**Hand-over after visit: carton-packing machine builder**

They need a double-acting ISO 15552 profile pneumatic cylinder to push and return carton slides. We expect 20,000 a year. It is a middle-priced product: it must not look or wear cheap, but nobody pays for extras.

**Work**
- Stroke 300 mm, +2.5/-0.
- At 6 bar, at least 1,500 N pushing and 1,300 N pulling, after friction.
- It moves a 20 kg slide at 0.5 m/s and must stop at both ends without knocking. Setters trim this from outside with a hand key, under pressure, and nothing may blow or wind out.
- Up to 50 N sideways at the rod shoulder, fully extended.
- Supply up to 12 bar. Metal parts must hold 2.5 times that.

**Fit**
- Mounting faces 421 ±0.8 mm apart. Each has a 45 d11 spigot and four M8 threads, 16 mm of full thread, on a 56.5 mm square.
- Rod thread M16x1.5, 32 mm long, with lock nut. Its shoulder is 37 mm ahead of the front face when retracted.
- Two G3/8 ports on one side, at least 12 mm of full thread.
- Cylinders sit side by side at 85 mm pitch.
- Their magnetic switches clamp in T-slots: mouth 5.2, inside 6.9, depth 5 mm. They want them reachable from either side.
- Under 5 kg, since one fitter lifts it into place.

**Surroundings**
- -20 to 80 °C, carton dust, daily wiping with damp cloths.
- Filtered dry air, no lubrication in service.
- Seals must be changeable with the rear face still bolted to the machine.
- Ports must stay clean in transit.

**Our means**
Turning, milling, grinding, sheet-metal work, welding and assembly in house. Regular suppliers cover castings of all kinds, forgings, extrusions, mouldings, pressings, fasteners, seals, heat treatment and coatings.

**Design reasoning**

**What the faces and forces fix**

The 56.5 mm bolt square is the standard's size 63, so the bore is 63 mm. Its area is 3,117 mm², which gives 1,870 N at 6 bar. With a 20 mm rod the pull is 1,682 N. Allowing 10% for seal friction leaves 1,683 N and 1,514 N. A 50 mm bore would push only 1,178 N before friction.

At 12 bar each end carries 3,740 N. That is the load case for caps, screws, piston and rod.

**Holding the ends on**

The barrel is an extruded profile clamped between two caps. One way is four long rods through the whole body. They are simple, but loosening them releases both ends, and the rear must stay bolted during service. Instead, four short M8 screws hold each cap to threads in the barrel. The objection to long ones falls away once the rear cap has mounting threads of its own, as the check against the brief demands.

Each screw carries 935 N at 12 bar. Tightened to 14 Nm it clamps with 14/(0.2 × 0.008) = 8,750 N, so the joint stays shut even at 30 bar, where the load is 2,340 N a screw. The shank reaches 17.5 mm into the barrel.

The customer's M8 threads must sit on the same centres as these screws. So the screw's head is 28.7 mm long and is itself tapped for the mounting screw. The price is that the thread starts 4.3 mm below the mounting face, under the key socket, and mounting screws must be that much longer. Whether the customer can use such screws is still to be asked, so this stays open.

**A barrel that also carries switches**

The barrel is 6063-T6, 74 mm square and 350 mm long. Two T-slots run along each of the four sides. In a row at 85 mm pitch only 11 mm stays free between barrels, so switches there go underneath or on the port side. The caps cover the ends of the port side's slots, so each has an opening 40 mm long at mid-length. It takes a switch 35 mm long, as the channels in the caps do on the other sides. The wall round the sealed bore is thinnest at the slot floor corners, 2.9 mm. There the hoop stress is about 1.2 × 31.5/2.9 = 13 MPa at 12 bar.

The section is about 1,820 mm², or 1.7 kg in aluminium. In steel it would weigh 5.0 kg and use up the mass limit alone. Extrusion gives the slots and the screw core holes in one pass. The ends are then faced, chamfered and tapped, the two openings milled, the bore honed and the barrel anodised. Neither our shop nor our regular suppliers list honing, so a source for it must be found.

**Stopping 20 kg without a knock**

The slide brings 0.5 × 20 × 0.5² = 2.5 J. A rubber buffer alone, with 1.5 mm to give, would add at least 1,670 N on average to the thrust, and nobody could adjust it. Air does the braking instead, and the buffer only takes the last contact.

A 26 mm sleeve on each side of the piston enters a floating seal in the cap about 21 mm before the end. Air trapped outside the sleeve must then absorb the 2.5 J and the work of the thrust, 1,870 × 0.021 = 39 J. Over an annulus of 2,586 mm² that needs about 7.7 bar on average. The peak is higher and depends on the needle setting.

The air escapes through a 2.5 mm drilling, past a needle cone and down a 3 mm seat hole to the port. On reversal the floating seal lifts and air passes its notches. Three channels across the cap's boss let it past the buffer to the whole piston face.

The needle has an M6x0.75 thread and three turns from shut to open. A threaded retainer above it is its outer stop, so it can be neither blown nor wound out. The setter's 3 mm key reaches the needle through the retainer's hexagon.

**A piston built round a ring magnet**

The switches need a magnet in the piston. A ring of 56 x 46 x 8 mm cannot pass over a one-piece 62 mm piston, so the piston is two halves turned from 6061-T6 bar. The front half's hub carries the magnet and the clamp. The rear half's rim covers the magnet and seats the wear ring. The rim stops 0.1 mm short of the front half, so the clamp passes through the hub.

Sleeves and halves form an 88.5 mm stack between the rod's shoulder and an M14x1.5 nut. At 55 Nm the nut clamps with 55/(0.2 × 0.014) = 20 kN. Aluminium shrinks more than the steel rod. Between 20 and -20 °C an all-aluminium stack would lose about 0.046 mm against it. With steel sleeves only 23.5 mm of the stack is aluminium, and that part loses about 0.012 mm. I estimate that 13 kN remains when cold, still to be tested; the pull at 12 bar is 3,360 N.

**Guiding a rod that is wiped wet**

The rod is stainless 420, quenched and tempered to 30 HRC, ground and polished, so damp cloths do not call for a coating. It runs in an oil-filled sintered bronze bush 25 mm long.

Fully extended, the bush's middle is 64.75 mm from the wear ring and 333 mm from the rod shoulder. The 50 N side load becomes about 257 N at the ring and 307 N at the bush, or 0.6 MPa on the bush. With 0.04 mm of play, the rod could tilt about 0.11 mm at the ring. The ring floats only 0.05 mm, so it then bears first and keeps the piston off the bore. At the tight end of the rod's f7 fit the play is 0.02 mm and the tilt only about 0.05 mm, so the tolerances of rod, bush, ring and bore have still to be matched.

**Caps with a port, a valve and a seal seat in one block**

Milling the front cap from a 75 mm square billet would turn about 0.3 kg into chips round the nose alone. Pressure die casting is quick, but port and valve sit in a block 22 mm thick, where trapped gas would open leak paths. The caps are gravity die-cast in A356.

Four cored pockets thin the cap from the barrel's side and leave the port's side solid. Seats and faces carry 1 mm of stock for machining, and paint is masked off the fits.

The clamp presses about 135 MPa into the floor under each screw head, so the castings need the T6 temper. Heat treatment must be ordered with the castings. A leak test at 18 bar follows machining, which can open pores.

**Small parts and bought parts**

Cap screws are cold-headed. Needles, retainers and sleeves are turned from bar. Wear ring, buffers and shipping plugs are injection moulded. Seals, O-rings, bush, magnet and both nuts are bought, so their grooves and seats follow catalogue sizes. The rod seal includes a wiper against carton dust.

**Putting it together**

1. Press the bush into the front cap and snap in the rod seal.
2. Fit each cap's cushion seal, O-ring, needle and retainer, with threadlocker on the retainer.
3. Stack the piston on the rod, tighten the nut with threadlocker, and fit wear ring, buffers and U-cups.
4. Grease the bore and slide the piston in.
5. Fit the rear cap, then the front cap over a sleeve that covers the rod's thread and flats. Tighten the screws crosswise, with threadlocker.
6. Run on the rod nut, test, and plug the ports.

**Check against the brief**

- Push and pull: met, 1,683 and 1,514 N with the 10% friction allowance.
- Stroke: met in nominal size, 300.5 mm at first buffer contact. I estimate 0.7 mm more at each end at 12 bar, which makes 301.9 mm. To be tested at low pressure. A piston 0.5 mm longer would stop on the lower limit, and tolerances would take some below it. As it is, barrel, spigots, piston and buffers may stray by 0.5 mm in sum.
- Faces, threads, spigots, rod end and ports: met in nominal size, with 421 mm between the faces, 44.9 mm spigots, 16 mm of full M8 thread and the rod's shoulder 37 mm ahead. The M8 threads start 4.3 mm below the face, which the customer has still to accept. Ports have 12.5 mm of full thread. The rod thread's 32 mm include a 3 mm relief.
- Pitch of 85 mm: met, the body is 75 mm wide.
- Mass: met, about 4.3 kg.
- 2.5 times 12 bar: barrel and cap joints hold it by the workings above. The barrel's 13 MPa become 33 MPa, against a yield of about 170 MPa. The castings, piston and rod are to be tested.
- Side load: bearing pressures are low, as 0.6 MPa at 0.5 m/s makes 0.3 MPa·m/s and oil-filled sintered bronze takes about 1.8; wear is to be tested.
- Speed and soft stop: to be tested with the 20 kg slide at 0.5 m/s, above all at 12 bar. Missed there with the present seals: the trapped air must average about 15 bar, so its peak may pass the 16 bar that they are rated for. Piston and cushion seals need a higher rating, set by the peak measured with the needle shut; stiffer lips may cost some force.
- Trim by key, needle captive: met, three turns against a fixed stop.
- Switches: met, the slots are 5.2 mm wide at the mouth, 6.9 mm inside and 5 mm deep. A cylinder that stands free has slots on all four sides, and a row at 85 mm pitch is reachable from above and below. Without the port side's slots, a row would be reachable only from below. No switch can clamp in the 40 mm of their openings.
- Service with the rear bolted: missed in part. Four front screws free the front cap, rod and piston with their seals. The rear cap's screws lie behind the machine's face, so its cushion seal and cap O-ring cannot be changed in place. Instead of the eight short screws, four long ones must run from the front through the barrel into the rear cap, which stays on the machine by mounting threads of its own. Their clamp has to be worked out for -20 °C, and for 80 °C, where the barrel outgrows them and their heads press harder into the front cap's floor.
- Dry air: greased for life at assembly; life to be tested. Once oil mist is used, it must continue.
- Temperature range: to be tested, above all the piston clamp at -20 °C.
- Carton dust and damp cloths: to be tested. The wiper, the stainless rod and the coatings are there for them.
- Clean ports in transit: met, both are plugged.
- Cost: not costed. Whether it suits a middle-priced product has to be worked out at 20,000 a year before release.

Two limits remain. Only air and seal friction hold a position, and the rod is free to turn.

The model that follows still has the eight short screws, and piston and cushion seals rated for 16 bar. Both must be changed before its release.

design.py (build123d, millimetres) builds the pieces and their assembly, and ends with product, the parts list, where each made piece names the folder of its shop programs. Its other words: bodies: what moves as one, the first standing still; joins: how the copies of a body hold; joints: a tree, each at 0 in the pose drawn; holds_by: the pair that keeps a setting, or hand, or load; loose: taken away before the rest moves; flexible: thin and springy; stops: copies that meet at the end of a range; order: each copy with the way it comes from, and how far; show: about six seconds of the product at work; comes_out: pulls right out; yearly: how many are made in a year; spec: the ratings, loads, sizes and flows of such a product; fills: oil, gas, sand, potting or vacuum in a vessel, not drawn.

FILE: design.py
"""Double-acting profile cylinder, ISO 15552, bore 63, stroke 300, with adjustable cushions."""

from math import atan2, degrees, pi, radians, tan

from build123d import *


BORE, STROKE = 63, 300.5  # to first buffer contact; the 0.5 covers tolerances
WORKING_BAR, RATED_BAR = 6, 12
SEAL_FRICTION = 0.1  # share of the piston's force
LENGTH = 421  # between the mounting faces
SQUARE = 75
HALF = SQUARE / 2
HOLE_PITCH = 56.5  # ISO 15552: four M8 on this square
LEAD = tan(radians(20))  # slope of the lead-ins that seals pass
EDGE = 0.3  # broken edges
TAP_LEAD = 3  # pitches that a tap's tip goes past the full thread
KEY_PLAY = 0.06  # hexagon sockets over their keys, before plating
LIP = 0.11  # each lip of a seal stands out by this share of its section

# Caps: z runs from the mounting face to the barrel, the port face is +y
CAP_L = 35.5
CAP_DRAFT = 1.2
CAP_FILLET, CAP_EDGE = 0.8, 0.5
CAP_STOCK = 1  # on the faces of the casting that are machined
BOSS_R = (SQUARE - HOLE_PITCH) / 2
FLANK = 32  # recessed flanks, level with the floors of the switch slots
PAD_Z = 22.5  # the pads ramp down to the flanks from here, at 45 degrees
CHANNEL_W = 7.8  # lets a switch slide into the slot
PORT_FACE_W, PORT_FACE_BEVEL = 52, 2.5
REGISTER_D, FRONT_REGISTER_L, REAR_REGISTER_L = 44.9, 15, 4  # ISO 15552 spigot 45 d11
NOSE_D, NOSE_L, NOSE_DRAFT, NOSE_R = 42, 28, 1.5, 1
SPIGOT_D, SPIGOT_L, SPIGOT_CHAMFER = BORE - 0.05, 9, 0.6
SPIGOT_END = CAP_L + SPIGOT_L
CAP_RING = (59, 2)  # O-ring
CAP_GROOVE_D, CAP_GROOVE_W, CAP_GROOVE_Z = 59.8, 2.65, CAP_L + 3.8
CORE_ID, CORE_OD, CORE_FLOOR, CORE_RIB = 41, 54, 19, 4  # pockets that core the cap out from the barrel's side
CORES, CORE_PITCH, CORE_CORNER, CORE_DRAFT, CORE_R = 4, 60, 3, 2, 1.5  # they leave the port's side solid
VENTS, VENT_W, VENT_H, VENT_END = 3, 7, 1.2, 23  # channels that let air pass the buffer; one serves the bypass
POCKET_D, FRONT_POCKET_Z, REAR_POCKET_Z = 28, 8, 0  # its rim is the cushion seal's seat
CUSHION_MOUTH_D, CUSHION_MOUTH_L = 30, 3
CUSHION_GROOVE_D, CUSHION_GROOVE_W, CUSHION_SEAL_H = 34, 7.3, 7
CUSHION_GROOVE_Z = SPIGOT_END - CUSHION_MOUTH_L - CUSHION_GROOVE_W
NOTCHES, NOTCH_W, NOTCH_H = 6, 6, 1  # the cushion seal's flow notches
BUSH_D, BUSH_L, BUSH_CHAMFER, BUSH_LEAD_L = 26, 25, 0.6, 1.5  # sintered bush 20 x 26 x 25, sold oversize for an H7 seat
BUSH_Z = FRONT_POCKET_Z - BUSH_L
THROAT_D = 22
GLAND_D, GLAND_L, GLAND_LEAD_L = 30, 9.5, 1.8  # rod seal seat
BEAD_D, BEAD_W, BEAD_AT, BEAD_RAMP_L = 32, 1.5, 2.8, 2  # groove for the rod seal's bead; the lip slides out over the ramp
COUNTERBORE_D, COUNTERBORE_L, SCREW_HOLE_D = 13.5, 29, 8.6  # depth and through hole

# Port and cushion valve; depths are measured from the port face
PORT_X, PORT_Z = -10, 17
PORT_D, PORT_PITCH, PORT_THREAD_L = 16.66, 1.337, 12.5  # ISO 228 G3/8
SPOT_D, SPOT_DEPTH, PORT_MOUTH_D = 23, 0.5, 17  # ISO 1179 sealing seat
PORT_TAP_DEPTH = SPOT_DEPTH + PORT_THREAD_L + TAP_LEAD * PORT_PITCH
PORT_DRILL, PORT_DEPTH = 15, 19.5
FEED_D, FEED_DEPTH = 9.2, 36
NEEDLE_X, NEEDLE_Z = 11.5, 24
NEEDLE_THREAD, NEEDLE_PITCH, NEEDLE_THREAD_DEPTH = 6, 0.75, 20.2
NEEDLE_TAP_DEPTH = NEEDLE_THREAD_DEPTH + TAP_LEAD * NEEDLE_PITCH
RETAINER_D, RETAINER_PITCH, RETAINER_THREAD_L, RETAINER_DRILL = 10, 0.75, 3.5, 9.2  # its thread
RETAINER_TAP_DEPTH = RETAINER_THREAD_L + TAP_LEAD * RETAINER_PITCH
RETAINER_L, RETAINER_NOSE_D, RETAINER_KEY = 7, 9, 6 + KEY_PLAY  # its nose seats on the floor of its hole
VALVE_D, VALVE_DEPTH = 7.5, 13.5
VALVE_LEAD_L, CHAMFER_ANGLE = 0.6, 30  # lets the needle's O-ring in
VALVE_MOUTH_D = VALVE_D + 2 * VALVE_LEAD_L * tan(radians(CHAMFER_ANGLE))
CHAMBER_D, CHAMBER_DEPTH = 5.2, 24
SEAT_D, SEAT_DEPTH = 3, 33
BYPASS_D, BYPASS_X, BYPASS_Y = 2.5, NEEDLE_X + 1, 15.3

# Needle: z runs from its top to its tip, negative
NEEDLE_SHUT, NEEDLE_SET, NEEDLE_OPEN = 2.5, 1, 0.25  # depth of its top
NEEDLE_HEAD_D, NEEDLE_HEAD_L = 5.6, RETAINER_L - NEEDLE_OPEN
NEEDLE_KEY, NEEDLE_PILOT, NEEDLE_SOCKET_L = 3 + KEY_PLAY, 3.1, 3  # depth
COLLAR_D, COLLAR_L = VALVE_D - 0.1, 3.6
NEEDLE_RING = (5, 1.5)  # O-ring
NEEDLE_GROOVE_W = 2
NEEDLE_GROOVE_Z = -NEEDLE_HEAD_L - COLLAR_L / 2
NEEDLE_NECK_D, NEEDLE_NECK_L = 4.9, 1.3
NEEDLE_THREAD_END = NEEDLE_THREAD_DEPTH - NEEDLE_SHUT
STEM_D, TIP_D, CONE_ANGLE = 3.8, 1.6, 20
CONE = tan(radians(CONE_ANGLE))
NEEDLE_L = CHAMBER_DEPTH - NEEDLE_SHUT + (SEAT_D - TIP_D) / 2 / CONE
CONE_L = (STEM_D - TIP_D) / 2 / CONE

# Barrel
BARREL_L = LENGTH - 2 * CAP_L
BARREL_W = 74
BARREL_FILLET = 0.4
SLOT_AT, SLOT_MOUTH, SLOT_W, SLOT_LIP = 15.3, 5.2, 6.9, 1.5  # T-slot for size 8 proximity switches
SLOT_FLOOR_R = 1  # the wall round the bore is thinnest at these corners
OPENING_L, OPENING_DEPTH = 40, SLOT_LIP + 0.5  # let switches into the port side's slots, whose ends the caps cover
FLUTE = ((21, 0), (23.3, 2.3), (25.7, 2.3), (26.5, 0))  # beside each corner rib: place and depth
BORE_LEAD_L, BORE_LEAD_ANGLE = 2.5, 30
BARREL_TAP_L = 22

# Cap screw
SCREW_D, SCREW_PITCH, SCREW_CORE = 8, 1.25, 6.8
SCREW_L, SCREW_THREAD_L, SCREW_ROOT = 24, 20, 0.2
HEAD_D, HEAD_L = 12.5, COUNTERBORE_L - 0.3  # length
SOCKET_AF, SOCKET_L = 8 + KEY_PLAY, 4  # depth
MOUNT_THREAD_L = 16  # ISO 15552: full M8 under the socket
MOUNT_TAP_L = SOCKET_L + MOUNT_THREAD_L + TAP_LEAD * SCREW_PITCH
MOUNT_DRILL_L = MOUNT_TAP_L + 2

# Piston: z runs from its middle to either face
BUFFER_ID, BUFFER_D, BUFFER_H, BUFFER_PROUD = 30, 40, 4, 1.5
UNDERCUT_D, UNDERCUT_W = BUFFER_D + 1, 1.3
STOP_Z = SPIGOT_END + BUFFER_PROUD
PISTON_L = LENGTH - STROKE - 2 * STOP_Z
RECESS_Z = PISTON_L / 2 + BUFFER_PROUD - BUFFER_H  # floor for buffer and cushion sleeve
PISTON_D, PISTON_BORE = 62, 15
CUP_GROOVE_D, CUP_GROOVE_W, CUP_GROOVE_Z, CUP_H = 53, 4.5, 7, 4.2
WEAR_D, WEAR_SEAT_D, WEAR_W, WEAR_GAP = BORE - 0.1, 60, 8, 2  # its wall is gauged to 0.02, so that it meets the bore before the rod can cock in its bush
MAGNET_D, MAGNET_ID, MAGNET_H = 56, 46, 8
WEB_Z = WEAR_W / 2 + 0.1  # inner face of each half
HUB_D, RIM_ID, RIM_L = MAGNET_ID - 0.2, MAGNET_D + 0.2, 2 * WEB_Z - 0.1
PISTON_RING, RING_CHAMFER = (PISTON_BORE, 2), 2  # O-ring in the vee between the halves, and in each sleeve
SLEEVE_D, SLEEVE_L, SLEEVE_LEAD_L, SLEEVE_CHAMFER = 26, 32.5, 2.5, 0.5
SLEEVE_GROOVE_D, SLEEVE_GROOVE_W = 18.2, 2.7
STACK_L = 2 * (RECESS_Z + SLEEVE_L)  # the nut clamps it with 20 kN, of which 13 kN stay at -20 C

# Rod: z runs from its front shoulder to its tail
ROD_D = 20
ROD_FIT = ROD_D - 0.04  # f7
ROD_OUT = 37  # ISO 15552: shoulder ahead of the front face
ROD_THREAD, ROD_PITCH, ROD_THREAD_L = 16, 1.5, 32  # ISO 15552 rod end M16x1.5
ROD_NECK_D, ROD_NECK_L = 13.8, 3
FLATS_AF, FLATS_L, ROD_LEAD_L = 17, 6.5, 1.5
PISTON_X = LENGTH - STOP_Z - PISTON_L / 2  # middle of the piston, retracted
ROD_L = ROD_OUT + PISTON_X - STACK_L / 2
TAIL_D = PISTON_BORE - 0.03
TAIL_THREAD, TAIL_PITCH, TAIL_NECK_D, TAIL_NECK_L = 14, 1.5, 11.7, 3
TAIL_LEAD_L = (TAIL_D - TAIL_THREAD) / 2 / LEAD
TAIL_SEAT_L, TAIL_L = STACK_L - TAIL_NECK_L, STACK_L + 14
CENTRE_L = 3  # centre hole in the tail
ROD_NUT, PISTON_NUT = (ROD_THREAD, 24, 8), (TAIL_THREAD, 21, 12.8)  # thread, across flats, height

# Shipping plug
PLUG_D, PLUG_T = 23, 1
TAB_W, TAB_L, TAB_R, TAB_BLEND, GRIP_W, GRIP_H = 15, 23, 2.5, 6, 1.2, 0.8
WINDOW_W, WINDOW_L, WINDOW_AT = 5.5, 4.5, 14.25
SKIRT_D, SKIRT_L, SKIRT_DRAFT = PORT_DRILL - 0.3, 6, 0.5
RIBS, RIB_D, RIB_W, RIB_LEAD_L = 8, PORT_DRILL + 0.6, 0.8, 2.5  # the crests of the G3/8 thread bite 0.3 into these ribs
FRONT_TAB, REAR_TAB = -122, -62  # where the tabs point

UP = (Align.CENTER, Align.CENTER, Align.MIN)
PORT_PLANE = Plane((PORT_X, HALF, PORT_Z), x_dir=(1, 0, 0), z_dir=(0, 1, 0))
NEEDLE_PLANE = Plane((NEEDLE_X, HALF, NEEDLE_Z), x_dir=(1, 0, 0), z_dir=(0, 1, 0))


def turned(*outline):
    """An outline of (diameter, z) points, revolved about z."""
    with BuildPart() as part:
        with BuildSketch(Plane.XZ):
            Polygon(*[(d / 2, z) for d, z in outline], align=None)
        revolve(axis=Axis.Z)
    return part.part


def rod_of(d, z0, z1):
    return turned((0, z0), (d, z0), (d, z1), (0, z1))


def ring_of(inner, outer, z0, z1):
    return turned((inner, z0), (outer, z0), (outer, z1), (inner, z1))


def corners(sketch):
    """The vertices at which an outline has a kink."""
    edges = sketch.edges()
    tangents = lambda v: [e % t for e in edges for t in (0, 1) if (e @ t - Vector(v)).length < 1e-4]
    return [v for v in sketch.vertices() if Vector.cross(*tangents(v)).length > 0.05]


def barrel_outline():
    face = BARREL_W / 2
    with BuildSketch() as outline:
        RectangleRounded(BARREL_W, BARREL_W, face - HOLE_PITCH / 2)
        with PolarLocations(0, 4):
            for side in (1, -1):
                Polygon(*[(face - depth, side * at) for at, depth in FLUTE][::side], align=None, mode=Mode.SUBTRACT)
        with PolarLocations(FLANK, 4):
            with Locations((0, SLOT_AT), (0, -SLOT_AT)):
                Rectangle(face - FLANK - SLOT_LIP, SLOT_W, align=(Align.MIN, Align.CENTER), mode=Mode.SUBTRACT)
                Rectangle(face - FLANK, SLOT_MOUTH, align=(Align.MIN, Align.CENTER), mode=Mode.SUBTRACT)
        fillet([v for v in outline.vertices() if max(abs(v.X), abs(v.Y)) < FLANK + 0.1], SLOT_FLOOR_R)
        fillet(corners(outline.sketch_local), BARREL_FILLET)
    return outline.sketch


def make_barrel():
    mouth = BORE + 2 * BORE_LEAD_L * tan(radians(BORE_LEAD_ANGLE))
    with BuildPart() as barrel:
        extrude(barrel_outline(), BARREL_L)
        add(turned((0, 0), (mouth, 0), (BORE, BORE_LEAD_L), (BORE, BARREL_L - BORE_LEAD_L), (mouth, BARREL_L), (0, BARREL_L)), mode=Mode.SUBTRACT)
        with GridLocations(HOLE_PITCH, HOLE_PITCH, 2, 2):
            Hole(SCREW_CORE / 2)
            add([rod_of(SCREW_D, 0, BARREL_TAP_L), rod_of(SCREW_D, BARREL_L - BARREL_TAP_L, BARREL_L)], mode=Mode.SUBTRACT)
        with BuildSketch(Plane((0, BARREL_W / 2, BARREL_L / 2), x_dir=(0, 0, 1), z_dir=(0, 1, 0))):  # the port side
            with Locations((0, SLOT_AT), (0, -SLOT_AT)):
                SlotOverall(OPENING_L, CHANNEL_W)
        extrude(amount=-OPENING_DEPTH, mode=Mode.SUBTRACT)
    return barrel.part


def cap_body(stock=0):
    """The cast outside of a cap, with stock on both end faces and the port face."""
    top, length = Plane.XY.offset(CAP_L + stock), CAP_L + 2 * stock
    with BuildPart() as pads:
        with BuildSketch(top) as outline:
            RectangleRounded(SQUARE, SQUARE, BOSS_R)
            with PolarLocations(FLANK, 3, 180, 270):  # both sides, and the underside
                with Locations((0, SLOT_AT), (0, -SLOT_AT)):
                    Rectangle(BOSS_R, CHANNEL_W, align=(Align.MIN, Align.CENTER), mode=Mode.SUBTRACT)
            fillet(corners(outline.sketch_local), CAP_FILLET)
        extrude(amount=-length, taper=CAP_DRAFT)
        with BuildSketch(Plane.XY.offset(PAD_Z - BOSS_R)):
            Rectangle(HOLE_PITCH, HOLE_PITCH)
        with BuildSketch(Plane.XY.offset(PAD_Z - BOSS_R + CAP_L)):
            Rectangle(HOLE_PITCH + 2 * CAP_L, HOLE_PITCH + 2 * CAP_L)
        loft(mode=Mode.INTERSECT)
    with BuildPart() as body:
        with BuildSketch(top) as outline:
            Rectangle(2 * FLANK, 2 * FLANK)
            with GridLocations(HOLE_PITCH, HOLE_PITCH, 2, 2):
                Circle(BOSS_R)
            fillet(corners(outline.sketch_local), CAP_FILLET)
        extrude(amount=-length, taper=CAP_DRAFT)
        chamfer(body.faces().sort_by(Axis.Z)[0].edges(), CAP_EDGE + stock)
        add(pads.part)
        with BuildSketch(Plane.YZ):  # the port face has no draft
            Polygon((0, -stock), (HALF - PORT_FACE_BEVEL - stock, -stock), (HALF + stock, PORT_FACE_BEVEL + stock), (HALF + stock, CAP_L + stock), (0, CAP_L + stock), align=None)
        extrude(amount=PORT_FACE_W / 2, both=True)
    return body.part


def nose():
    with BuildPart() as part:
        with BuildSketch(Plane.XY.offset(-FRONT_REGISTER_L)):
            Circle(NOSE_D / 2)
        extrude(amount=FRONT_REGISTER_L - NOSE_L, taper=NOSE_DRAFT)
        add(rod_of(REGISTER_D - 2 * EDGE, -FRONT_REGISTER_L, 0))
        fillet([e for e in part.edges().filter_by(GeomType.CIRCLE) if e.radius < NOSE_D / 2 + 0.1], NOSE_R)
    return part.part


def spigot_outline():
    return [(SPIGOT_D, CAP_L), (SPIGOT_D, SPIGOT_END - SPIGOT_CHAMFER), (SPIGOT_D - 2 * SPIGOT_CHAMFER * LEAD, SPIGOT_END)]


def core_pockets():
    """Ribbed pockets between the cushion boss and the spigot's wall, and the channels across the boss."""
    top = SPIGOT_END + CAP_STOCK
    with BuildPart() as pocket:
        with BuildSketch(Plane.XY.offset(top)) as outline:
            Circle(CORE_OD / 2)
            Circle(CORE_ID / 2, mode=Mode.SUBTRACT)
            for side in (1, -1):
                split(bisect_by=Plane.XZ.rotated((0, 0, side * CORE_PITCH / 2)).offset(side * CORE_RIB / 2), keep=Keep.TOP if side > 0 else Keep.BOTTOM)
            fillet(outline.vertices(), CORE_CORNER)
        extrude(amount=CORE_FLOOR - top, taper=CORE_DRAFT)
        fillet(pocket.faces().sort_by(Axis.Z)[0].edges(), CORE_R)
    with BuildPart() as vent:
        with BuildSketch(Plane.XY.offset(top)):
            RectangleRounded(VENT_END, VENT_W, CORE_R, align=(Align.MIN, Align.CENTER))
        extrude(amount=SPIGOT_END - VENT_H - top, taper=20)
    return [*[place * pocket.part for place in PolarLocations(0, CORES, 180, CORES * CORE_PITCH)],
            *[place * vent.part for place in PolarLocations(0, VENTS, degrees(atan2(BYPASS_Y, BYPASS_X)))]]


def cap(register_l, pocket_z):
    """What both caps share: register, spigot, cushion pocket, screw holes, port and cushion valve."""
    with BuildPart() as part:
        add(cap_body())
        add(turned((0, 0), (REGISTER_D, 0), (REGISTER_D, EDGE - register_l), (REGISTER_D - 2 * EDGE, -register_l), (0, -register_l)))
        add(turned((0, CAP_L), *spigot_outline(), (0, SPIGOT_END)))
        add(core_pockets(), mode=Mode.SUBTRACT)
        add([ring_of(CAP_GROOVE_D, BORE, CAP_GROOVE_Z, CAP_GROOVE_Z + CAP_GROOVE_W),
             rod_of(CUSHION_GROOVE_D, CUSHION_GROOVE_Z, CUSHION_GROOVE_Z + CUSHION_GROOVE_W),
             rod_of(CUSHION_MOUTH_D, SPIGOT_END - CUSHION_MOUTH_L, SPIGOT_END),
             rod_of(POCKET_D, pocket_z, SPIGOT_END)], mode=Mode.SUBTRACT)
        with Locations(Plane.XY.rotated((180, 0, 0))), GridLocations(HOLE_PITCH, HOLE_PITCH, 2, 2):
            CounterBoreHole(SCREW_HOLE_D / 2, COUNTERBORE_D / 2, COUNTERBORE_L)
        with Locations(PORT_PLANE):
            for d, depth in ((SPOT_D, SPOT_DEPTH), (PORT_DRILL, PORT_DEPTH), (FEED_D, FEED_DEPTH)):
                Hole(d / 2, depth)
        with Locations(PORT_PLANE.offset(-SPOT_DEPTH)):
            CounterSinkHole(PORT_D / 2, PORT_MOUTH_D / 2, PORT_TAP_DEPTH - SPOT_DEPTH, 2 * CHAMFER_ANGLE)
        with Locations(NEEDLE_PLANE):
            for d, depth in ((RETAINER_D, RETAINER_TAP_DEPTH), (RETAINER_DRILL, RETAINER_L), (NEEDLE_THREAD, NEEDLE_TAP_DEPTH), (CHAMBER_D, CHAMBER_DEPTH), (SEAT_D, SEAT_DEPTH)):
                Hole(d / 2, depth)
        with Locations(NEEDLE_PLANE.offset(-RETAINER_L)):
            CounterSinkHole(VALVE_D / 2, VALVE_MOUTH_D / 2, VALVE_DEPTH - RETAINER_L, 2 * CHAMFER_ANGLE)
        with Locations((BYPASS_X, BYPASS_Y, SPIGOT_END)):
            Hole(BYPASS_D / 2, SPIGOT_END - NEEDLE_Z)
    return part.part


def gland_outline():
    """The rod seal's seat, from the end of the nose."""
    return [(GLAND_D + 2 * GLAND_LEAD_L * LEAD, 0), (GLAND_D, GLAND_LEAD_L), (GLAND_D, GLAND_L), (THROAT_D, GLAND_L)]


def bush_seat_outline():
    return [(BUSH_D + 2 * BUSH_LEAD_L * LEAD, FRONT_POCKET_Z), (BUSH_D, FRONT_POCKET_Z - BUSH_LEAD_L), (BUSH_D, BUSH_Z)]


def make_front_cap():
    with BuildPart() as part:
        add([cap(FRONT_REGISTER_L, FRONT_POCKET_Z), nose()])
        add([turned((0, FRONT_POCKET_Z), *bush_seat_outline(), (0, BUSH_Z)), rod_of(THROAT_D, -NOSE_L, BUSH_Z)], mode=Mode.SUBTRACT)
        with Locations((0, 0, -NOSE_L)):
            add([turned((THROAT_D, 0), *gland_outline()),
                 turned((GLAND_D, BEAD_AT), (BEAD_D, BEAD_AT), (BEAD_D, BEAD_AT + BEAD_W), (GLAND_D, BEAD_AT + BEAD_W + BEAD_RAMP_L))], mode=Mode.SUBTRACT)
    return part.part


def make_rear_cap():
    return cap(REAR_REGISTER_L, REAR_POCKET_Z)


def head_outline():
    """The cap screw's head, from its top down to the shank."""
    return [(HEAD_D - 2 * EDGE, HEAD_L), (HEAD_D, HEAD_L - EDGE), (HEAD_D, 0), (SCREW_D + 2 * SCREW_ROOT, 0), (SCREW_D, -SCREW_ROOT)]


def make_cap_screw():
    with BuildPart() as screw:
        add(turned((0, HEAD_L), *head_outline(), (SCREW_D, -SCREW_L), (0, -SCREW_L)))
        with BuildSketch(Plane.XY.offset(HEAD_L)):
            RegularPolygon(SOCKET_AF / 2, 6, major_radius=False)
        extrude(amount=-SOCKET_L, mode=Mode.SUBTRACT)
        with Locations((0, 0, HEAD_L)):
            Hole(SCREW_D / 2, MOUNT_TAP_L)
            Hole(SCREW_CORE / 2, MOUNT_DRILL_L)
    return screw.part


def make_rod():
    tail, end = ROD_L + TAIL_SEAT_L, ROD_L + TAIL_L
    with BuildPart() as rod:
        add(turned((0, -ROD_THREAD_L), (ROD_THREAD - 1.5 * ROD_PITCH, -ROD_THREAD_L), (ROD_THREAD, 0.75 * ROD_PITCH - ROD_THREAD_L),
                   (ROD_THREAD, -ROD_NECK_L), (ROD_NECK_D, -ROD_NECK_L), (ROD_NECK_D, 0),
                   (ROD_FIT - 2 * ROD_LEAD_L * LEAD, 0), (ROD_FIT, ROD_LEAD_L), (ROD_FIT, ROD_L),
                   (TAIL_D, ROD_L), (TAIL_D, tail - TAIL_LEAD_L), (TAIL_THREAD, tail),
                   (TAIL_NECK_D, tail), (TAIL_NECK_D, tail + TAIL_NECK_L), (TAIL_THREAD, tail + TAIL_NECK_L),
                   (TAIL_THREAD, end - 0.75 * TAIL_PITCH), (TAIL_THREAD - 1.5 * TAIL_PITCH, end),
                   (2 * CENTRE_L * tan(radians(30)), end), (0, end - CENTRE_L)))
        with PolarLocations(FLATS_AF / 2, 2, 90):
            Box(ROD_D, ROD_D, FLATS_L, align=(Align.MIN, Align.CENTER, Align.MIN), mode=Mode.SUBTRACT)
    return rod.part


def piston_half():
    """What both halves share: the groove for a piston seal, and the recess for buffer and cushion sleeve."""
    face = PISTON_L / 2
    with BuildPart() as half:
        add(turned((PISTON_BORE, WEB_Z), (PISTON_D, WEB_Z), (PISTON_D, face - EDGE), (PISTON_D - 2 * EDGE, face), (BUFFER_D + 2 * EDGE, face), (BUFFER_D, face - EDGE),
                   (BUFFER_D, RECESS_Z), (PISTON_BORE + 2 * EDGE, RECESS_Z), (PISTON_BORE, RECESS_Z - EDGE)))
        add([ring_of(CUP_GROOVE_D, BORE, CUP_GROOVE_Z, CUP_GROOVE_Z + CUP_GROOVE_W),
             rod_of(UNDERCUT_D, RECESS_Z, RECESS_Z + UNDERCUT_W)], mode=Mode.SUBTRACT)
    return half.part


def ring_chamfer(z):
    return turned((PISTON_BORE, z), (PISTON_BORE + 2 * RING_CHAMFER, z), (PISTON_BORE, z + RING_CHAMFER))


def make_front_piston_half():
    """Its hub carries the magnet, and the nut's clamp."""
    with BuildPart() as half:
        add([piston_half(), ring_of(PISTON_BORE, HUB_D, -WEB_Z, WEB_Z)])
        add(ring_chamfer(-WEB_Z), mode=Mode.SUBTRACT)
    return half.part


def make_rear_piston_half():
    """Its rim covers the magnet, and seats the wear ring over its whole width."""
    with BuildPart() as half:
        add([piston_half(), ring_of(RIM_ID, WEAR_SEAT_D, WEB_Z - RIM_L, WEB_Z)])
        add(ring_chamfer(WEB_Z), mode=Mode.SUBTRACT)
    return half.part


def make_cushion_sleeve():
    """z = 0 lies on the piston; the O-ring there keeps cushion air off the rod's tail."""
    return turned((PISTON_BORE, SLEEVE_GROOVE_W), (SLEEVE_GROOVE_D, SLEEVE_GROOVE_W), (SLEEVE_GROOVE_D, EDGE), (SLEEVE_GROOVE_D + 2 * EDGE, 0),
                  (SLEEVE_D, 0), (SLEEVE_D, SLEEVE_L - SLEEVE_LEAD_L), (SLEEVE_D - 2 * SLEEVE_LEAD_L * LEAD, SLEEVE_L),
                  (PISTON_BORE + 2 * SLEEVE_CHAMFER, SLEEVE_L), (PISTON_BORE, SLEEVE_L - SLEEVE_CHAMFER))


def make_wear_ring():
    """Its inner edges are chamfered to clear the radius in the corner of its seat."""
    draft = WEAR_W * tan(radians(0.5))
    inner = WEAR_SEAT_D + draft
    with BuildPart() as ring:
        add(turned((WEAR_SEAT_D, 0), (inner, EDGE - WEAR_W / 2), (inner + 2 * EDGE, -WEAR_W / 2), (WEAR_D - draft, -WEAR_W / 2),
                   (WEAR_D, 0), (WEAR_D - draft, WEAR_W / 2), (inner + 2 * EDGE, WEAR_W / 2), (inner, WEAR_W / 2 - EDGE)))
        with BuildSketch(Plane.XZ):
            Polygon((WEAR_GAP / 2, 0), (WEAR_GAP / 2 + draft, WEAR_W / 2), (-WEAR_GAP / 2 - draft, WEAR_W / 2),
                    (-WEAR_GAP / 2, 0), (-WEAR_GAP / 2 - draft, -WEAR_W / 2), (WEAR_GAP / 2 + draft, -WEAR_W / 2), align=None)
        extrude(amount=-WEAR_D, mode=Mode.SUBTRACT)
    return ring.part


def make_buffer():
    """Its lip snaps into the piston's recess."""
    with BuildPart() as buffer:
        add([ring_of(BUFFER_ID, BUFFER_D, 0, BUFFER_H), ring_of(BUFFER_ID, UNDERCUT_D - 0.1, 0, UNDERCUT_W - 0.1)])
    return buffer.part


def make_needle():
    collar, foot = -NEEDLE_HEAD_L, -NEEDLE_HEAD_L - COLLAR_L
    with BuildPart() as needle:
        add(turned((0, 0), (NEEDLE_HEAD_D, 0), (NEEDLE_HEAD_D, collar), (COLLAR_D, collar), (COLLAR_D, foot),
                   (NEEDLE_NECK_D, foot), (NEEDLE_NECK_D, foot - NEEDLE_NECK_L), (NEEDLE_THREAD, foot - NEEDLE_NECK_L),
                   (NEEDLE_THREAD, (NEEDLE_THREAD - NEEDLE_NECK_D) / 2 - NEEDLE_THREAD_END), (NEEDLE_NECK_D, -NEEDLE_THREAD_END),
                   (STEM_D, -NEEDLE_THREAD_END), (STEM_D, CONE_L - NEEDLE_L), (TIP_D, -NEEDLE_L), (0, -NEEDLE_L)))
        add(ring_of(NEEDLE_RING[0], VALVE_D, NEEDLE_GROOVE_Z - NEEDLE_GROOVE_W / 2, NEEDLE_GROOVE_Z + NEEDLE_GROOVE_W / 2), mode=Mode.SUBTRACT)
        with BuildSketch():
            RegularPolygon(NEEDLE_KEY / 2, 6, major_radius=False)
        extrude(amount=-NEEDLE_SOCKET_L, mode=Mode.SUBTRACT)
        Hole(NEEDLE_PILOT / 2, NEEDLE_SOCKET_L + 0.5)
    return needle.part


def retainer_outline():
    """From its nose up to its top."""
    run_in = (RETAINER_D - RETAINER_NOSE_D) / 2
    return [(RETAINER_NOSE_D, -RETAINER_L), (RETAINER_NOSE_D, -RETAINER_THREAD_L - run_in), (RETAINER_D, -RETAINER_THREAD_L), (RETAINER_D, -run_in), (RETAINER_NOSE_D, 0)]


def make_retainer():
    """Screwed in over the shut needle, which then cannot be turned out."""
    with BuildPart() as ring:
        add(turned((0, -RETAINER_L), *retainer_outline(), (0, 0)))
        with BuildSketch():
            RegularPolygon(RETAINER_KEY / 2, 6, major_radius=False)
        extrude(amount=-RETAINER_L, mode=Mode.SUBTRACT)
    return ring.part


def plug_rib():
    root = (SKIRT_D - PLUG_T) / 2
    with BuildPart() as rib:
        with BuildSketch(Plane.XZ):
            Polygon((root, 0), (root, -SKIRT_L), (RIB_D / 2, RIB_LEAD_L - SKIRT_L), (RIB_D / 2, 0), align=None)
        extrude(amount=RIB_W / 2, both=True)
    return rib.part


def make_plug():
    """z = 0 lies on the port face; the tab points to +x."""
    with BuildPart() as plug:
        with BuildSketch() as outline:
            Circle(PLUG_D / 2)
            RectangleRounded(TAB_L, TAB_W, TAB_R, align=(Align.MIN, Align.CENTER))
            fillet(corners(outline.sketch_local), TAB_BLEND)
            with Locations((WINDOW_AT, 0)):
                Rectangle(WINDOW_L, WINDOW_W, mode=Mode.SUBTRACT)
        extrude(amount=PLUG_T)
        with BuildSketch(Plane.XY.offset(PLUG_T)), Locations((TAB_L - GRIP_W, 0)):
            SlotOverall(TAB_W - TAB_R, GRIP_W, rotation=90)
        extrude(amount=GRIP_H, taper=10)
        draft = 2 * SKIRT_L * tan(radians(SKIRT_DRAFT))
        add(turned((SKIRT_D, 0), (SKIRT_D - 2 * PLUG_T - draft, 0), (SKIRT_D - 2 * PLUG_T, -SKIRT_L), (SKIRT_D - draft, -SKIRT_L)))
        with PolarLocations(0, RIBS):
            add(plug_rib())
    return plug.part


def make_u_cup(inner, outer, h):
    """A lip seal: its heel on z = 0; its lips open to +z and are drawn free, wider than their groove."""
    w = outer - inner
    section = ((0.03, 0), (0.95, 0), (0.95, 0.35), (1 + LIP, 0.85), (0.95, 1), (0.75, 1), (0.5, 0.5), (0.25, 1), (0.05, 1), (-LIP, 0.85), (0.03, 0.35))
    return turned(*[(inner + u * w, v * h) for u, v in section])


def make_cushion_seal():
    """It floats in its groove: trapped air seats its back, at z = 0; incoming air lifts it and passes through the notches."""
    w, h = CUSHION_GROOVE_D - SLEEVE_D, CUSHION_SEAL_H
    section = ((0.1, 0), (0.99, 0), (0.99, 1), (0.6, 1), (0.5, 0.4), (0.25, 0.85), (0.05, 0.85), (-LIP, 0.75), (0.1, 0.3))
    with BuildPart() as seal:
        add(turned(*[(SLEEVE_D + u * w, v * h) for u, v in section]))
        with PolarLocations(CUSHION_GROOVE_D / 2, NOTCHES):
            Box(2 * NOTCH_H, NOTCH_W, h, align=UP, mode=Mode.SUBTRACT)
            with Locations((0, 0, h)):
                Box(w, NOTCH_W, 2 * NOTCH_H, mode=Mode.SUBTRACT)
    return seal.part


def make_rod_seal():
    """Seal and wiper in one: z = 0 is level with the nose, the lips open to +z."""
    heel = GLAND_L / 2
    with BuildPart() as seal:
        add(turned((ROD_D - 0.4, 0), (ROD_D + 1, 0), (ROD_D + 3.5, 1.5), (ROD_D + 4.5, 0), (GLAND_D, 0), (GLAND_D, heel), (ROD_D + 0.7, heel), (ROD_D + 1.5, 2.5)))
        add(ring_of(GLAND_D - 1, BEAD_D - 0.1, BEAD_AT + 0.05, BEAD_AT + BEAD_W - 0.05))
        with Locations((0, 0, heel)):
            add(make_u_cup(ROD_FIT, GLAND_D, heel - 0.3))
    return seal.part


def make_o_ring(bore, cord):
    with BuildPart() as ring:
        Torus((bore + cord) / 2, cord / 2)
    return ring.part


def make_bush():
    with BuildPart() as bush:
        add(ring_of(ROD_D, BUSH_D, 0, BUSH_L))
        chamfer(bush.edges().filter_by(GeomType.CIRCLE), BUSH_CHAMFER)
    return bush.part


def make_magnet():
    return ring_of(MAGNET_ID, MAGNET_D, 0, MAGNET_H)


def make_nut(d, af, h):
    bevel = af / 8 * tan(radians(30))
    with BuildPart() as nut:
        with BuildSketch():
            RegularPolygon(af / 2, 6, major_radius=False)
        extrude(amount=h)
        add(turned((d, 0), (af, 0), (1.25 * af, bevel), (1.25 * af, h - bevel), (af, h), (d, h)), mode=Mode.INTERSECT)
    return nut.part


def facing(x, way):
    """On the cylinder's axis at x, with z pointing along the axis and y up."""
    return Location(Plane((x, 0, HALF), x_dir=(0, way, 0), z_dir=(way, 0, 0)))


FRONT, REAR = facing(0, 1), facing(LENGTH, -1)
ENDS = (FRONT, REAR)
PISTON_SIDES = (facing(PISTON_X, -1), facing(PISTON_X, 1))
PORTS = [Pos((end * PORT_PLANE.location).position) for end in ENDS]
VALVES = [Pos((end * NEEDLE_PLANE.location).position) for end in ENDS]

if __name__ == "__main__":
    screw, sleeve, buffer, needle, retainer, plug = make_cap_screw(), make_cushion_sleeve(), make_buffer(), make_needle(), make_retainer(), make_plug()
    piston_seal, cushion_seal = make_u_cup(CUP_GROOVE_D, BORE, CUP_H), make_cushion_seal()
    cap_ring, needle_ring, piston_ring = make_o_ring(*CAP_RING), make_o_ring(*NEEDLE_RING), make_o_ring(*PISTON_RING)
    screw_places = GridLocations(HOLE_PITCH, HOLE_PITCH, 2, 2).locations
    assembly = Compound(children=[
        facing(CAP_L, 1) * make_barrel(),  # Barrel-1
        FRONT * make_front_cap(),  # Front cap-1
        REAR * make_rear_cap(),  # Rear cap-1
        *[end * place * Pos(0, 0, COUNTERBORE_L) * Rot(180, 0, 0) * screw for end in ENDS for place in screw_places],  # Cap screw
        *[end * Pos(0, 0, CAP_GROOVE_Z + CAP_GROOVE_W / 2) * cap_ring for end in ENDS],  # Cap O-ring
        *[end * Pos(0, 0, CUSHION_GROOVE_Z) * cushion_seal for end in ENDS],  # Cushion seal
        FRONT * Pos(0, 0, BUSH_Z) * make_bush(),  # Rod bush-1
        FRONT * Pos(0, 0, -NOSE_L) * make_rod_seal(),  # Rod seal-1
        *[valve * Pos(0, 0, -NEEDLE_SET) * needle for valve in VALVES],  # Cushion needle
        *[valve * Pos(0, 0, NEEDLE_GROOVE_Z - NEEDLE_SET) * needle_ring for valve in VALVES],  # Needle O-ring
        *[valve * retainer for valve in VALVES],  # Needle retainer
        *[port * Rot(0, 0, tab) * plug for port, tab in zip(PORTS, (FRONT_TAB, REAR_TAB))],  # Shipping plug
        facing(-ROD_OUT, 1) * make_rod(),  # Rod-1
        facing(-ROD_OUT - ROD_NECK_L, -1) * make_nut(*ROD_NUT),  # Rod nut-1
        PISTON_SIDES[0] * make_front_piston_half(),  # Front piston half-1
        PISTON_SIDES[1] * make_rear_piston_half(),  # Rear piston half-1
        *[side * Pos(0, 0, RECESS_Z) * sleeve for side in PISTON_SIDES],  # Cushion sleeve
        *[side * Pos(0, 0, RECESS_Z + SLEEVE_GROOVE_W / 2) * piston_ring for side in PISTON_SIDES],  # Sleeve O-ring
        *[side * Pos(0, 0, RECESS_Z) * buffer for side in PISTON_SIDES],  # Buffer
        *[side * Pos(0, 0, CUP_GROOVE_Z) * piston_seal for side in PISTON_SIDES],  # Piston seal
        facing(PISTON_X + WEB_Z, 1) * piston_ring,  # Piston O-ring-1
        facing(PISTON_X - WEB_Z, 1) * make_magnet(),  # Magnet ring-1
        facing(PISTON_X, 1) * make_wear_ring(),  # Wear ring-1
        facing(PISTON_X + STACK_L / 2, 1) * make_nut(*PISTON_NUT),  # Piston nut-1
    ])

AHEAD, BEHIND, ABOVE = [-1, 0, 0], [1, 0, 0], [0, 0, 1]
NEEDLE_RANGE = [(NEEDLE_SET - NEEDLE_SHUT) / NEEDLE_PITCH * 360, (NEEDLE_SET - NEEDLE_OPEN) / NEEDLE_PITCH * 360]
NUT_RANGE = [-ROD_NECK_L / ROD_PITCH * 360, (ROD_THREAD_L - ROD_NECK_L) / ROD_PITCH * 360]
SIDES = ((1, "front", "Front cap-1"), (2, "rear", "Rear cap-1"))


def thread(male, d, pitch, start, end):
    return {"male": male, "d": d, "pitch": pitch, "from": start, "to": end}


def force(bar):
    return round(bar / 10 * pi * BORE**2 / 4)


def put(copies, way, travel):
    return {"put": copies, "from": way, "travel": travel}


def cap_steps(n, cap_name, inward, *first):
    return [{"put": [cap_name]}, *first,
            *[put([f"{name}-{n}"], inward, 20) for name in ("Cushion seal", "Cap O-ring")],
            {"group": f"needle {n}", "steps": [{"put": [f"Cushion needle-{n}"]}, put([f"Needle O-ring-{n}"], ABOVE, 10)]},
            put([f"@needle {n}"], ABOVE, 30),
            put([f"Needle retainer-{n}"], ABOVE, 10)]


CAP_THREADS = [thread(False, NEEDLE_THREAD, NEEDLE_PITCH, [NEEDLE_X, HALF - VALVE_DEPTH, NEEDLE_Z], [NEEDLE_X, HALF - NEEDLE_TAP_DEPTH, NEEDLE_Z]),
               thread(False, RETAINER_D, RETAINER_PITCH, [NEEDLE_X, HALF, NEEDLE_Z], [NEEDLE_X, HALF - RETAINER_TAP_DEPTH, NEEDLE_Z]),
               thread(False, PORT_D, PORT_PITCH, [PORT_X, HALF - SPOT_DEPTH, PORT_Z], [PORT_X, HALF - PORT_TAP_DEPTH, PORT_Z])]
HOLES = [(x * HOLE_PITCH / 2, y * HOLE_PITCH / 2) for x, y in ((-1, -1), (1, -1), (1, 1), (-1, 1))]

product = {
    "name": "ISO 15552 profile cylinder 63 x 300",
    "yearly": 20000,
    "pieces": {
        "Barrel": {"folder": "barrel", "material": "aluminium 6063-T6", "finish": "anodised aluminium",
                   "threads": [thread(False, SCREW_D, SCREW_PITCH, [x, y, z], [x, y, z + BARREL_TAP_L]) for x, y in HOLES for z in (0, BARREL_L - BARREL_TAP_L)]},
        # Port and valve sit in a block 22 thick, too much for a pressure die: the caps come from a gravity die
        # Their grade is A356-T6, and each is tested for leaks at 1.5 times the rated pressure
        "Front cap": {"folder": "front_cap", "material": "aluminium A356", "finish": "#9aa3ad paint", "threads": CAP_THREADS},
        "Rear cap": {"folder": "rear_cap", "material": "aluminium A356", "finish": "#9aa3ad paint", "threads": CAP_THREADS},
        "Cap screw": {"folder": "cap_screw", "material": "bolt steel 23MnB4", "finish": "zinc steel",
                      "threads": [thread(True, SCREW_D, SCREW_PITCH, [0, 0, -SCREW_L], [0, 0, SCREW_THREAD_L - SCREW_L]),
                                  thread(False, SCREW_D, SCREW_PITCH, [0, 0, HEAD_L - SOCKET_L], [0, 0, HEAD_L - MOUNT_TAP_L])]},
        "Rod": {"folder": "rod", "material": "stainless steel 420", "finish": "polished stainless steel",
                "threads": [thread(True, ROD_THREAD, ROD_PITCH, [0, 0, -ROD_THREAD_L], [0, 0, -ROD_NECK_L]),
                            thread(True, TAIL_THREAD, TAIL_PITCH, [0, 0, ROD_L + STACK_L], [0, 0, ROD_L + TAIL_L])]},
        "Front piston half": {"folder": "front_piston_half", "material": "aluminium 6061-T6", "finish": "aluminium"},
        "Rear piston half": {"folder": "rear_piston_half", "material": "aluminium 6061-T6", "finish": "aluminium"},
        "Cushion sleeve": {"folder": "cushion_sleeve", "material": "free-cutting steel 11SMnPb30", "finish": "nickel"},
        "Wear ring": {"folder": "wear_ring", "material": "acetal (POM)", "finish": "black plastic", "flexible": True},
        "Buffer": {"folder": "buffer", "material": "TPU", "finish": "#d8c890 plastic"},
        "Cushion needle": {"folder": "cushion_needle", "material": "brass C360", "finish": "nickel",
                           "threads": [thread(True, NEEDLE_THREAD, NEEDLE_PITCH, [0, 0, -NEEDLE_THREAD_END], [0, 0, -NEEDLE_HEAD_L - COLLAR_L - NEEDLE_NECK_L])]},
        "Needle retainer": {"folder": "needle_retainer", "material": "stainless steel 303", "finish": "stainless steel",
                            "threads": [thread(True, RETAINER_D, RETAINER_PITCH, [0, 0, -RETAINER_THREAD_L], [0, 0, 0])]},
        "Shipping plug": {"folder": "shipping_plug", "material": "LDPE", "finish": "translucent white plastic"},
        # With a fine pitch these two nuts are sold as ISO 8675 and ISO 8673
        "Rod nut": {"bought": "ISO4035 M16x1.5", "finish": "zinc steel"},
        "Piston nut": {"bought": "ISO4032 M14x1.5"},
        "Rod bush": {"bought": "sintered bronze bush 20 x 26 x 25", "material": "sintered bronze SINT-A50, oil-soaked", "finish": "bronze", "grams": 36},
        # The lip seals are thermoplastic polyurethane of 93 Shore A; their sections are drawn plain
        "Rod seal": {"bought": "pneumatic rod seal with wiper 20 x 30, polyurethane lip seal, 16 bar", "material": "rubber PU", "finish": "#1478be rubber", "grams": 4},
        "Piston seal": {"bought": "pneumatic piston seal 53 x 63 x 4.2, polyurethane u-cup, 16 bar", "material": "rubber PU", "finish": "#1478be rubber", "grams": 3.5},
        "Cushion seal": {"bought": "pneumatic cushion seal 26 x 34 x 7, floating polyurethane lip seal with check valve, 16 bar", "material": "rubber PU", "finish": "#1478be rubber", "grams": 2.5},
        "Cap O-ring": {"bought": "ORING 59x2", "material": "rubber NBR"},
        "Needle O-ring": {"bought": "ORING 5x1.5", "material": "rubber NBR"},
        "Piston O-ring": {"bought": "ORING 15x2", "material": "rubber NBR"},
        "Sleeve O-ring": {"bought": "ORING 15x2", "material": "rubber NBR"},
        "Magnet ring": {"bought": "bonded ferrite ring magnet 56 x 46 x 8, magnetised along", "material": "ferrite magnet", "finish": "dark grey", "grams": 23},
    },
    "bodies": {
        "housing": ["Barrel-1"],
        "rod": ["Rod-1", "Front piston half-1", "Rear piston half-1", "Piston O-ring-1", "Magnet ring-1", "Wear ring-1", "Piston nut-1",
                *[f"{name}-{n}" for name in ("Cushion sleeve", "Sleeve O-ring", "Buffer", "Piston seal") for n in (1, 2)]],
        "rod nut": ["Rod nut-1"],
        **{f"{side} needle": [f"Cushion needle-{n}", f"Needle O-ring-{n}"] for n, side, _ in SIDES},
        **{f"{side} plug": [f"Shipping plug-{n}"] for n, side, _ in SIDES},
    },
    "joins": [["Rod bush-1", "Front cap-1", "press"], ["Rod seal-1", "Front cap-1", "snap"], ["Magnet ring-1", "Front piston half-1", "glue"],
              ["Buffer-1", "Front piston half-1", "snap"], ["Buffer-2", "Rear piston half-1", "snap"],
              ["Piston nut-1", "Rod-1", "glue"], *[[f"Cap screw-{n}", "Barrel-1", "glue"] for n in range(1, 9)],
              *[[f"Needle retainer-{n}", name, "glue"] for n, _, name in SIDES]],
    # Bore, seals, wear ring, sleeves and rod are greased for life at assembly
    "fills": [{"in": "Barrel-1", "of": "lithium grease", "litres": 0.004}],
    "joints": [
        {"name": "stroke", "type": "turn-slide", "on": "housing", "moves": "rod", "at": [0, 0, HALF], "axis": AHEAD, "range": {"slide": [0, STROKE]}, "holds_by": "load"},
        # The rod nut turns freely until it is locked against the user's rod end
        {"name": "run nut", "type": "screw", "on": "rod", "moves": "rod nut", "at": [0, 0, HALF], "axis": AHEAD, "pitch": ROD_PITCH, "range": NUT_RANGE, "comes_out": True},
        *[{"name": f"{side} cushion", "type": "screw", "on": "housing", "moves": f"{side} needle", "at": valve.position, "axis": ABOVE,
           "pitch": NEEDLE_PITCH, "range": NEEDLE_RANGE, "holds_by": [f"Needle O-ring-{n}", name]} for (n, side, name), valve in zip(SIDES, VALVES)],
        # The plugs stick in the port threads by their ribs, and are pulled out by their tabs before use
        *[{"name": f"{side} unplug", "type": "slide", "on": "housing", "moves": f"{side} plug", "at": port.position, "axis": ABOVE,
           "range": [0, 30], "loose": True} for (n, side, name), port in zip(SIDES, PORTS)],
    ],
    # Each buffer gives about 0.7 more at the rated pressure
    "stops": [{"joint": "stroke.slide", "at": 0, "between": ["Buffer-2", "Rear cap-1"]},
              {"joint": "stroke.slide", "at": STROKE, "between": ["Buffer-1", "Front cap-1"]},
              {"joint": "run nut", "at": NUT_RANGE[0], "between": ["Rod nut-1", "Rod-1"]},
              *[{"joint": f"{side} cushion", "at": at, "between": [f"Cushion needle-{n}", other]}
                for n, side, name in SIDES for at, other in zip(NEEDLE_RANGE, (name, f"Needle retainer-{n}"))]],
    # Seals, buffers and wear ring are folded or stretched into their grooves, and the front cap goes on over a sleeve that covers thread and flats
    "order": [
        {"put": ["Barrel-1"]},
        {"group": "piston rod", "steps": [
            {"put": ["Rod-1"]},
            *[put([name], BEHIND, 110) for name in ("Cushion sleeve-1", "Sleeve O-ring-1", "Front piston half-1", "Magnet ring-1", "Piston O-ring-1",
                                                    "Rear piston half-1", "Sleeve O-ring-2", "Cushion sleeve-2", "Piston nut-1")],
            put(["Wear ring-1"], BEHIND, 80), put(["Buffer-1", "Piston seal-1"], AHEAD, 450), put(["Buffer-2", "Piston seal-2"], BEHIND, 60)]},
        put(["@piston rod"], BEHIND, 470),
        {"group": "rear end", "steps": cap_steps(2, "Rear cap-1", AHEAD)},
        put(["@rear end"], BEHIND, 60),
        put([f"Cap screw-{n}" for n in (5, 6, 7, 8)], BEHIND, 60),
        {"group": "front end", "steps": cap_steps(1, "Front cap-1", BEHIND, put(["Rod bush-1"], BEHIND, 70), put(["Rod seal-1"], AHEAD, 20))},
        put(["@front end"], AHEAD, 130),
        put([f"Cap screw-{n}" for n in (1, 2, 3, 4)], AHEAD, 60),
        put(["Rod nut-1"], AHEAD, 40),
        put(["Shipping plug-1", "Shipping plug-2"], ABOVE, 15),
    ],
    "show": [{"move": {"front unplug": 30, "rear unplug": 30}, "seconds": 0.8},
             {"move": {"front cushion": -180, "rear cushion": -180}, "seconds": 0.7},
             {"move": {"stroke.slide": STROKE}, "seconds": 2.2},
             {"move": {"stroke.slide": 0}, "seconds": 2.2}],
    "spec": {
        "size": [ROD_THREAD_L + ROD_OUT + LENGTH + REAR_REGISTER_L, SQUARE, None],
        "grams": 4300,
        "mates": [["Front cap-1", "ISO cylinder front 63"], ["Rear cap-1", "ISO cylinder 63"], ["Rod-1", "rod thread M16x1.5"],
                  *[[name, "G3/8 port", port.position, ABOVE] for (_, _, name), port in zip(SIDES, PORTS)]],
        "work": [{"drive": "stroke.slide", "by": "fluid", "out": "stroke.slide", "travel": STROKE,
                  "newtons": round((1 - SEAL_FRICTION) * force(WORKING_BAR)), "rated": force(WORKING_BAR)}],
        "loads": [*[{"in": name, "bar": RATED_BAR} for name in ("Barrel-1", "Front cap-1", "Rear cap-1")],
                  {"joint": "stroke.slide", "newtons": force(RATED_BAR)}],
        # Shut holds for air leaving the barrel: air coming in lifts the cushion seal off its seat
        "flows": [{"of": "air", "bar": RATED_BAR, "in": (port * Pos(0, 0, -PORT_THREAD_L)).position,
                   "out": (end * Pos(0, -(CORE_ID + CORE_OD) / 4, SPIGOT_END + 1)).position,
                   "open": {"stroke.slide": STROKE / 2, f"{side} cushion": 0}, "shut": {"stroke.slide": at, f"{side} cushion": NEEDLE_RANGE[0]}, "bore": 6}
                  for (_, side, _), port, end, at in zip(SIDES, PORTS, ENDS, (STROKE, 0))],
    },
}
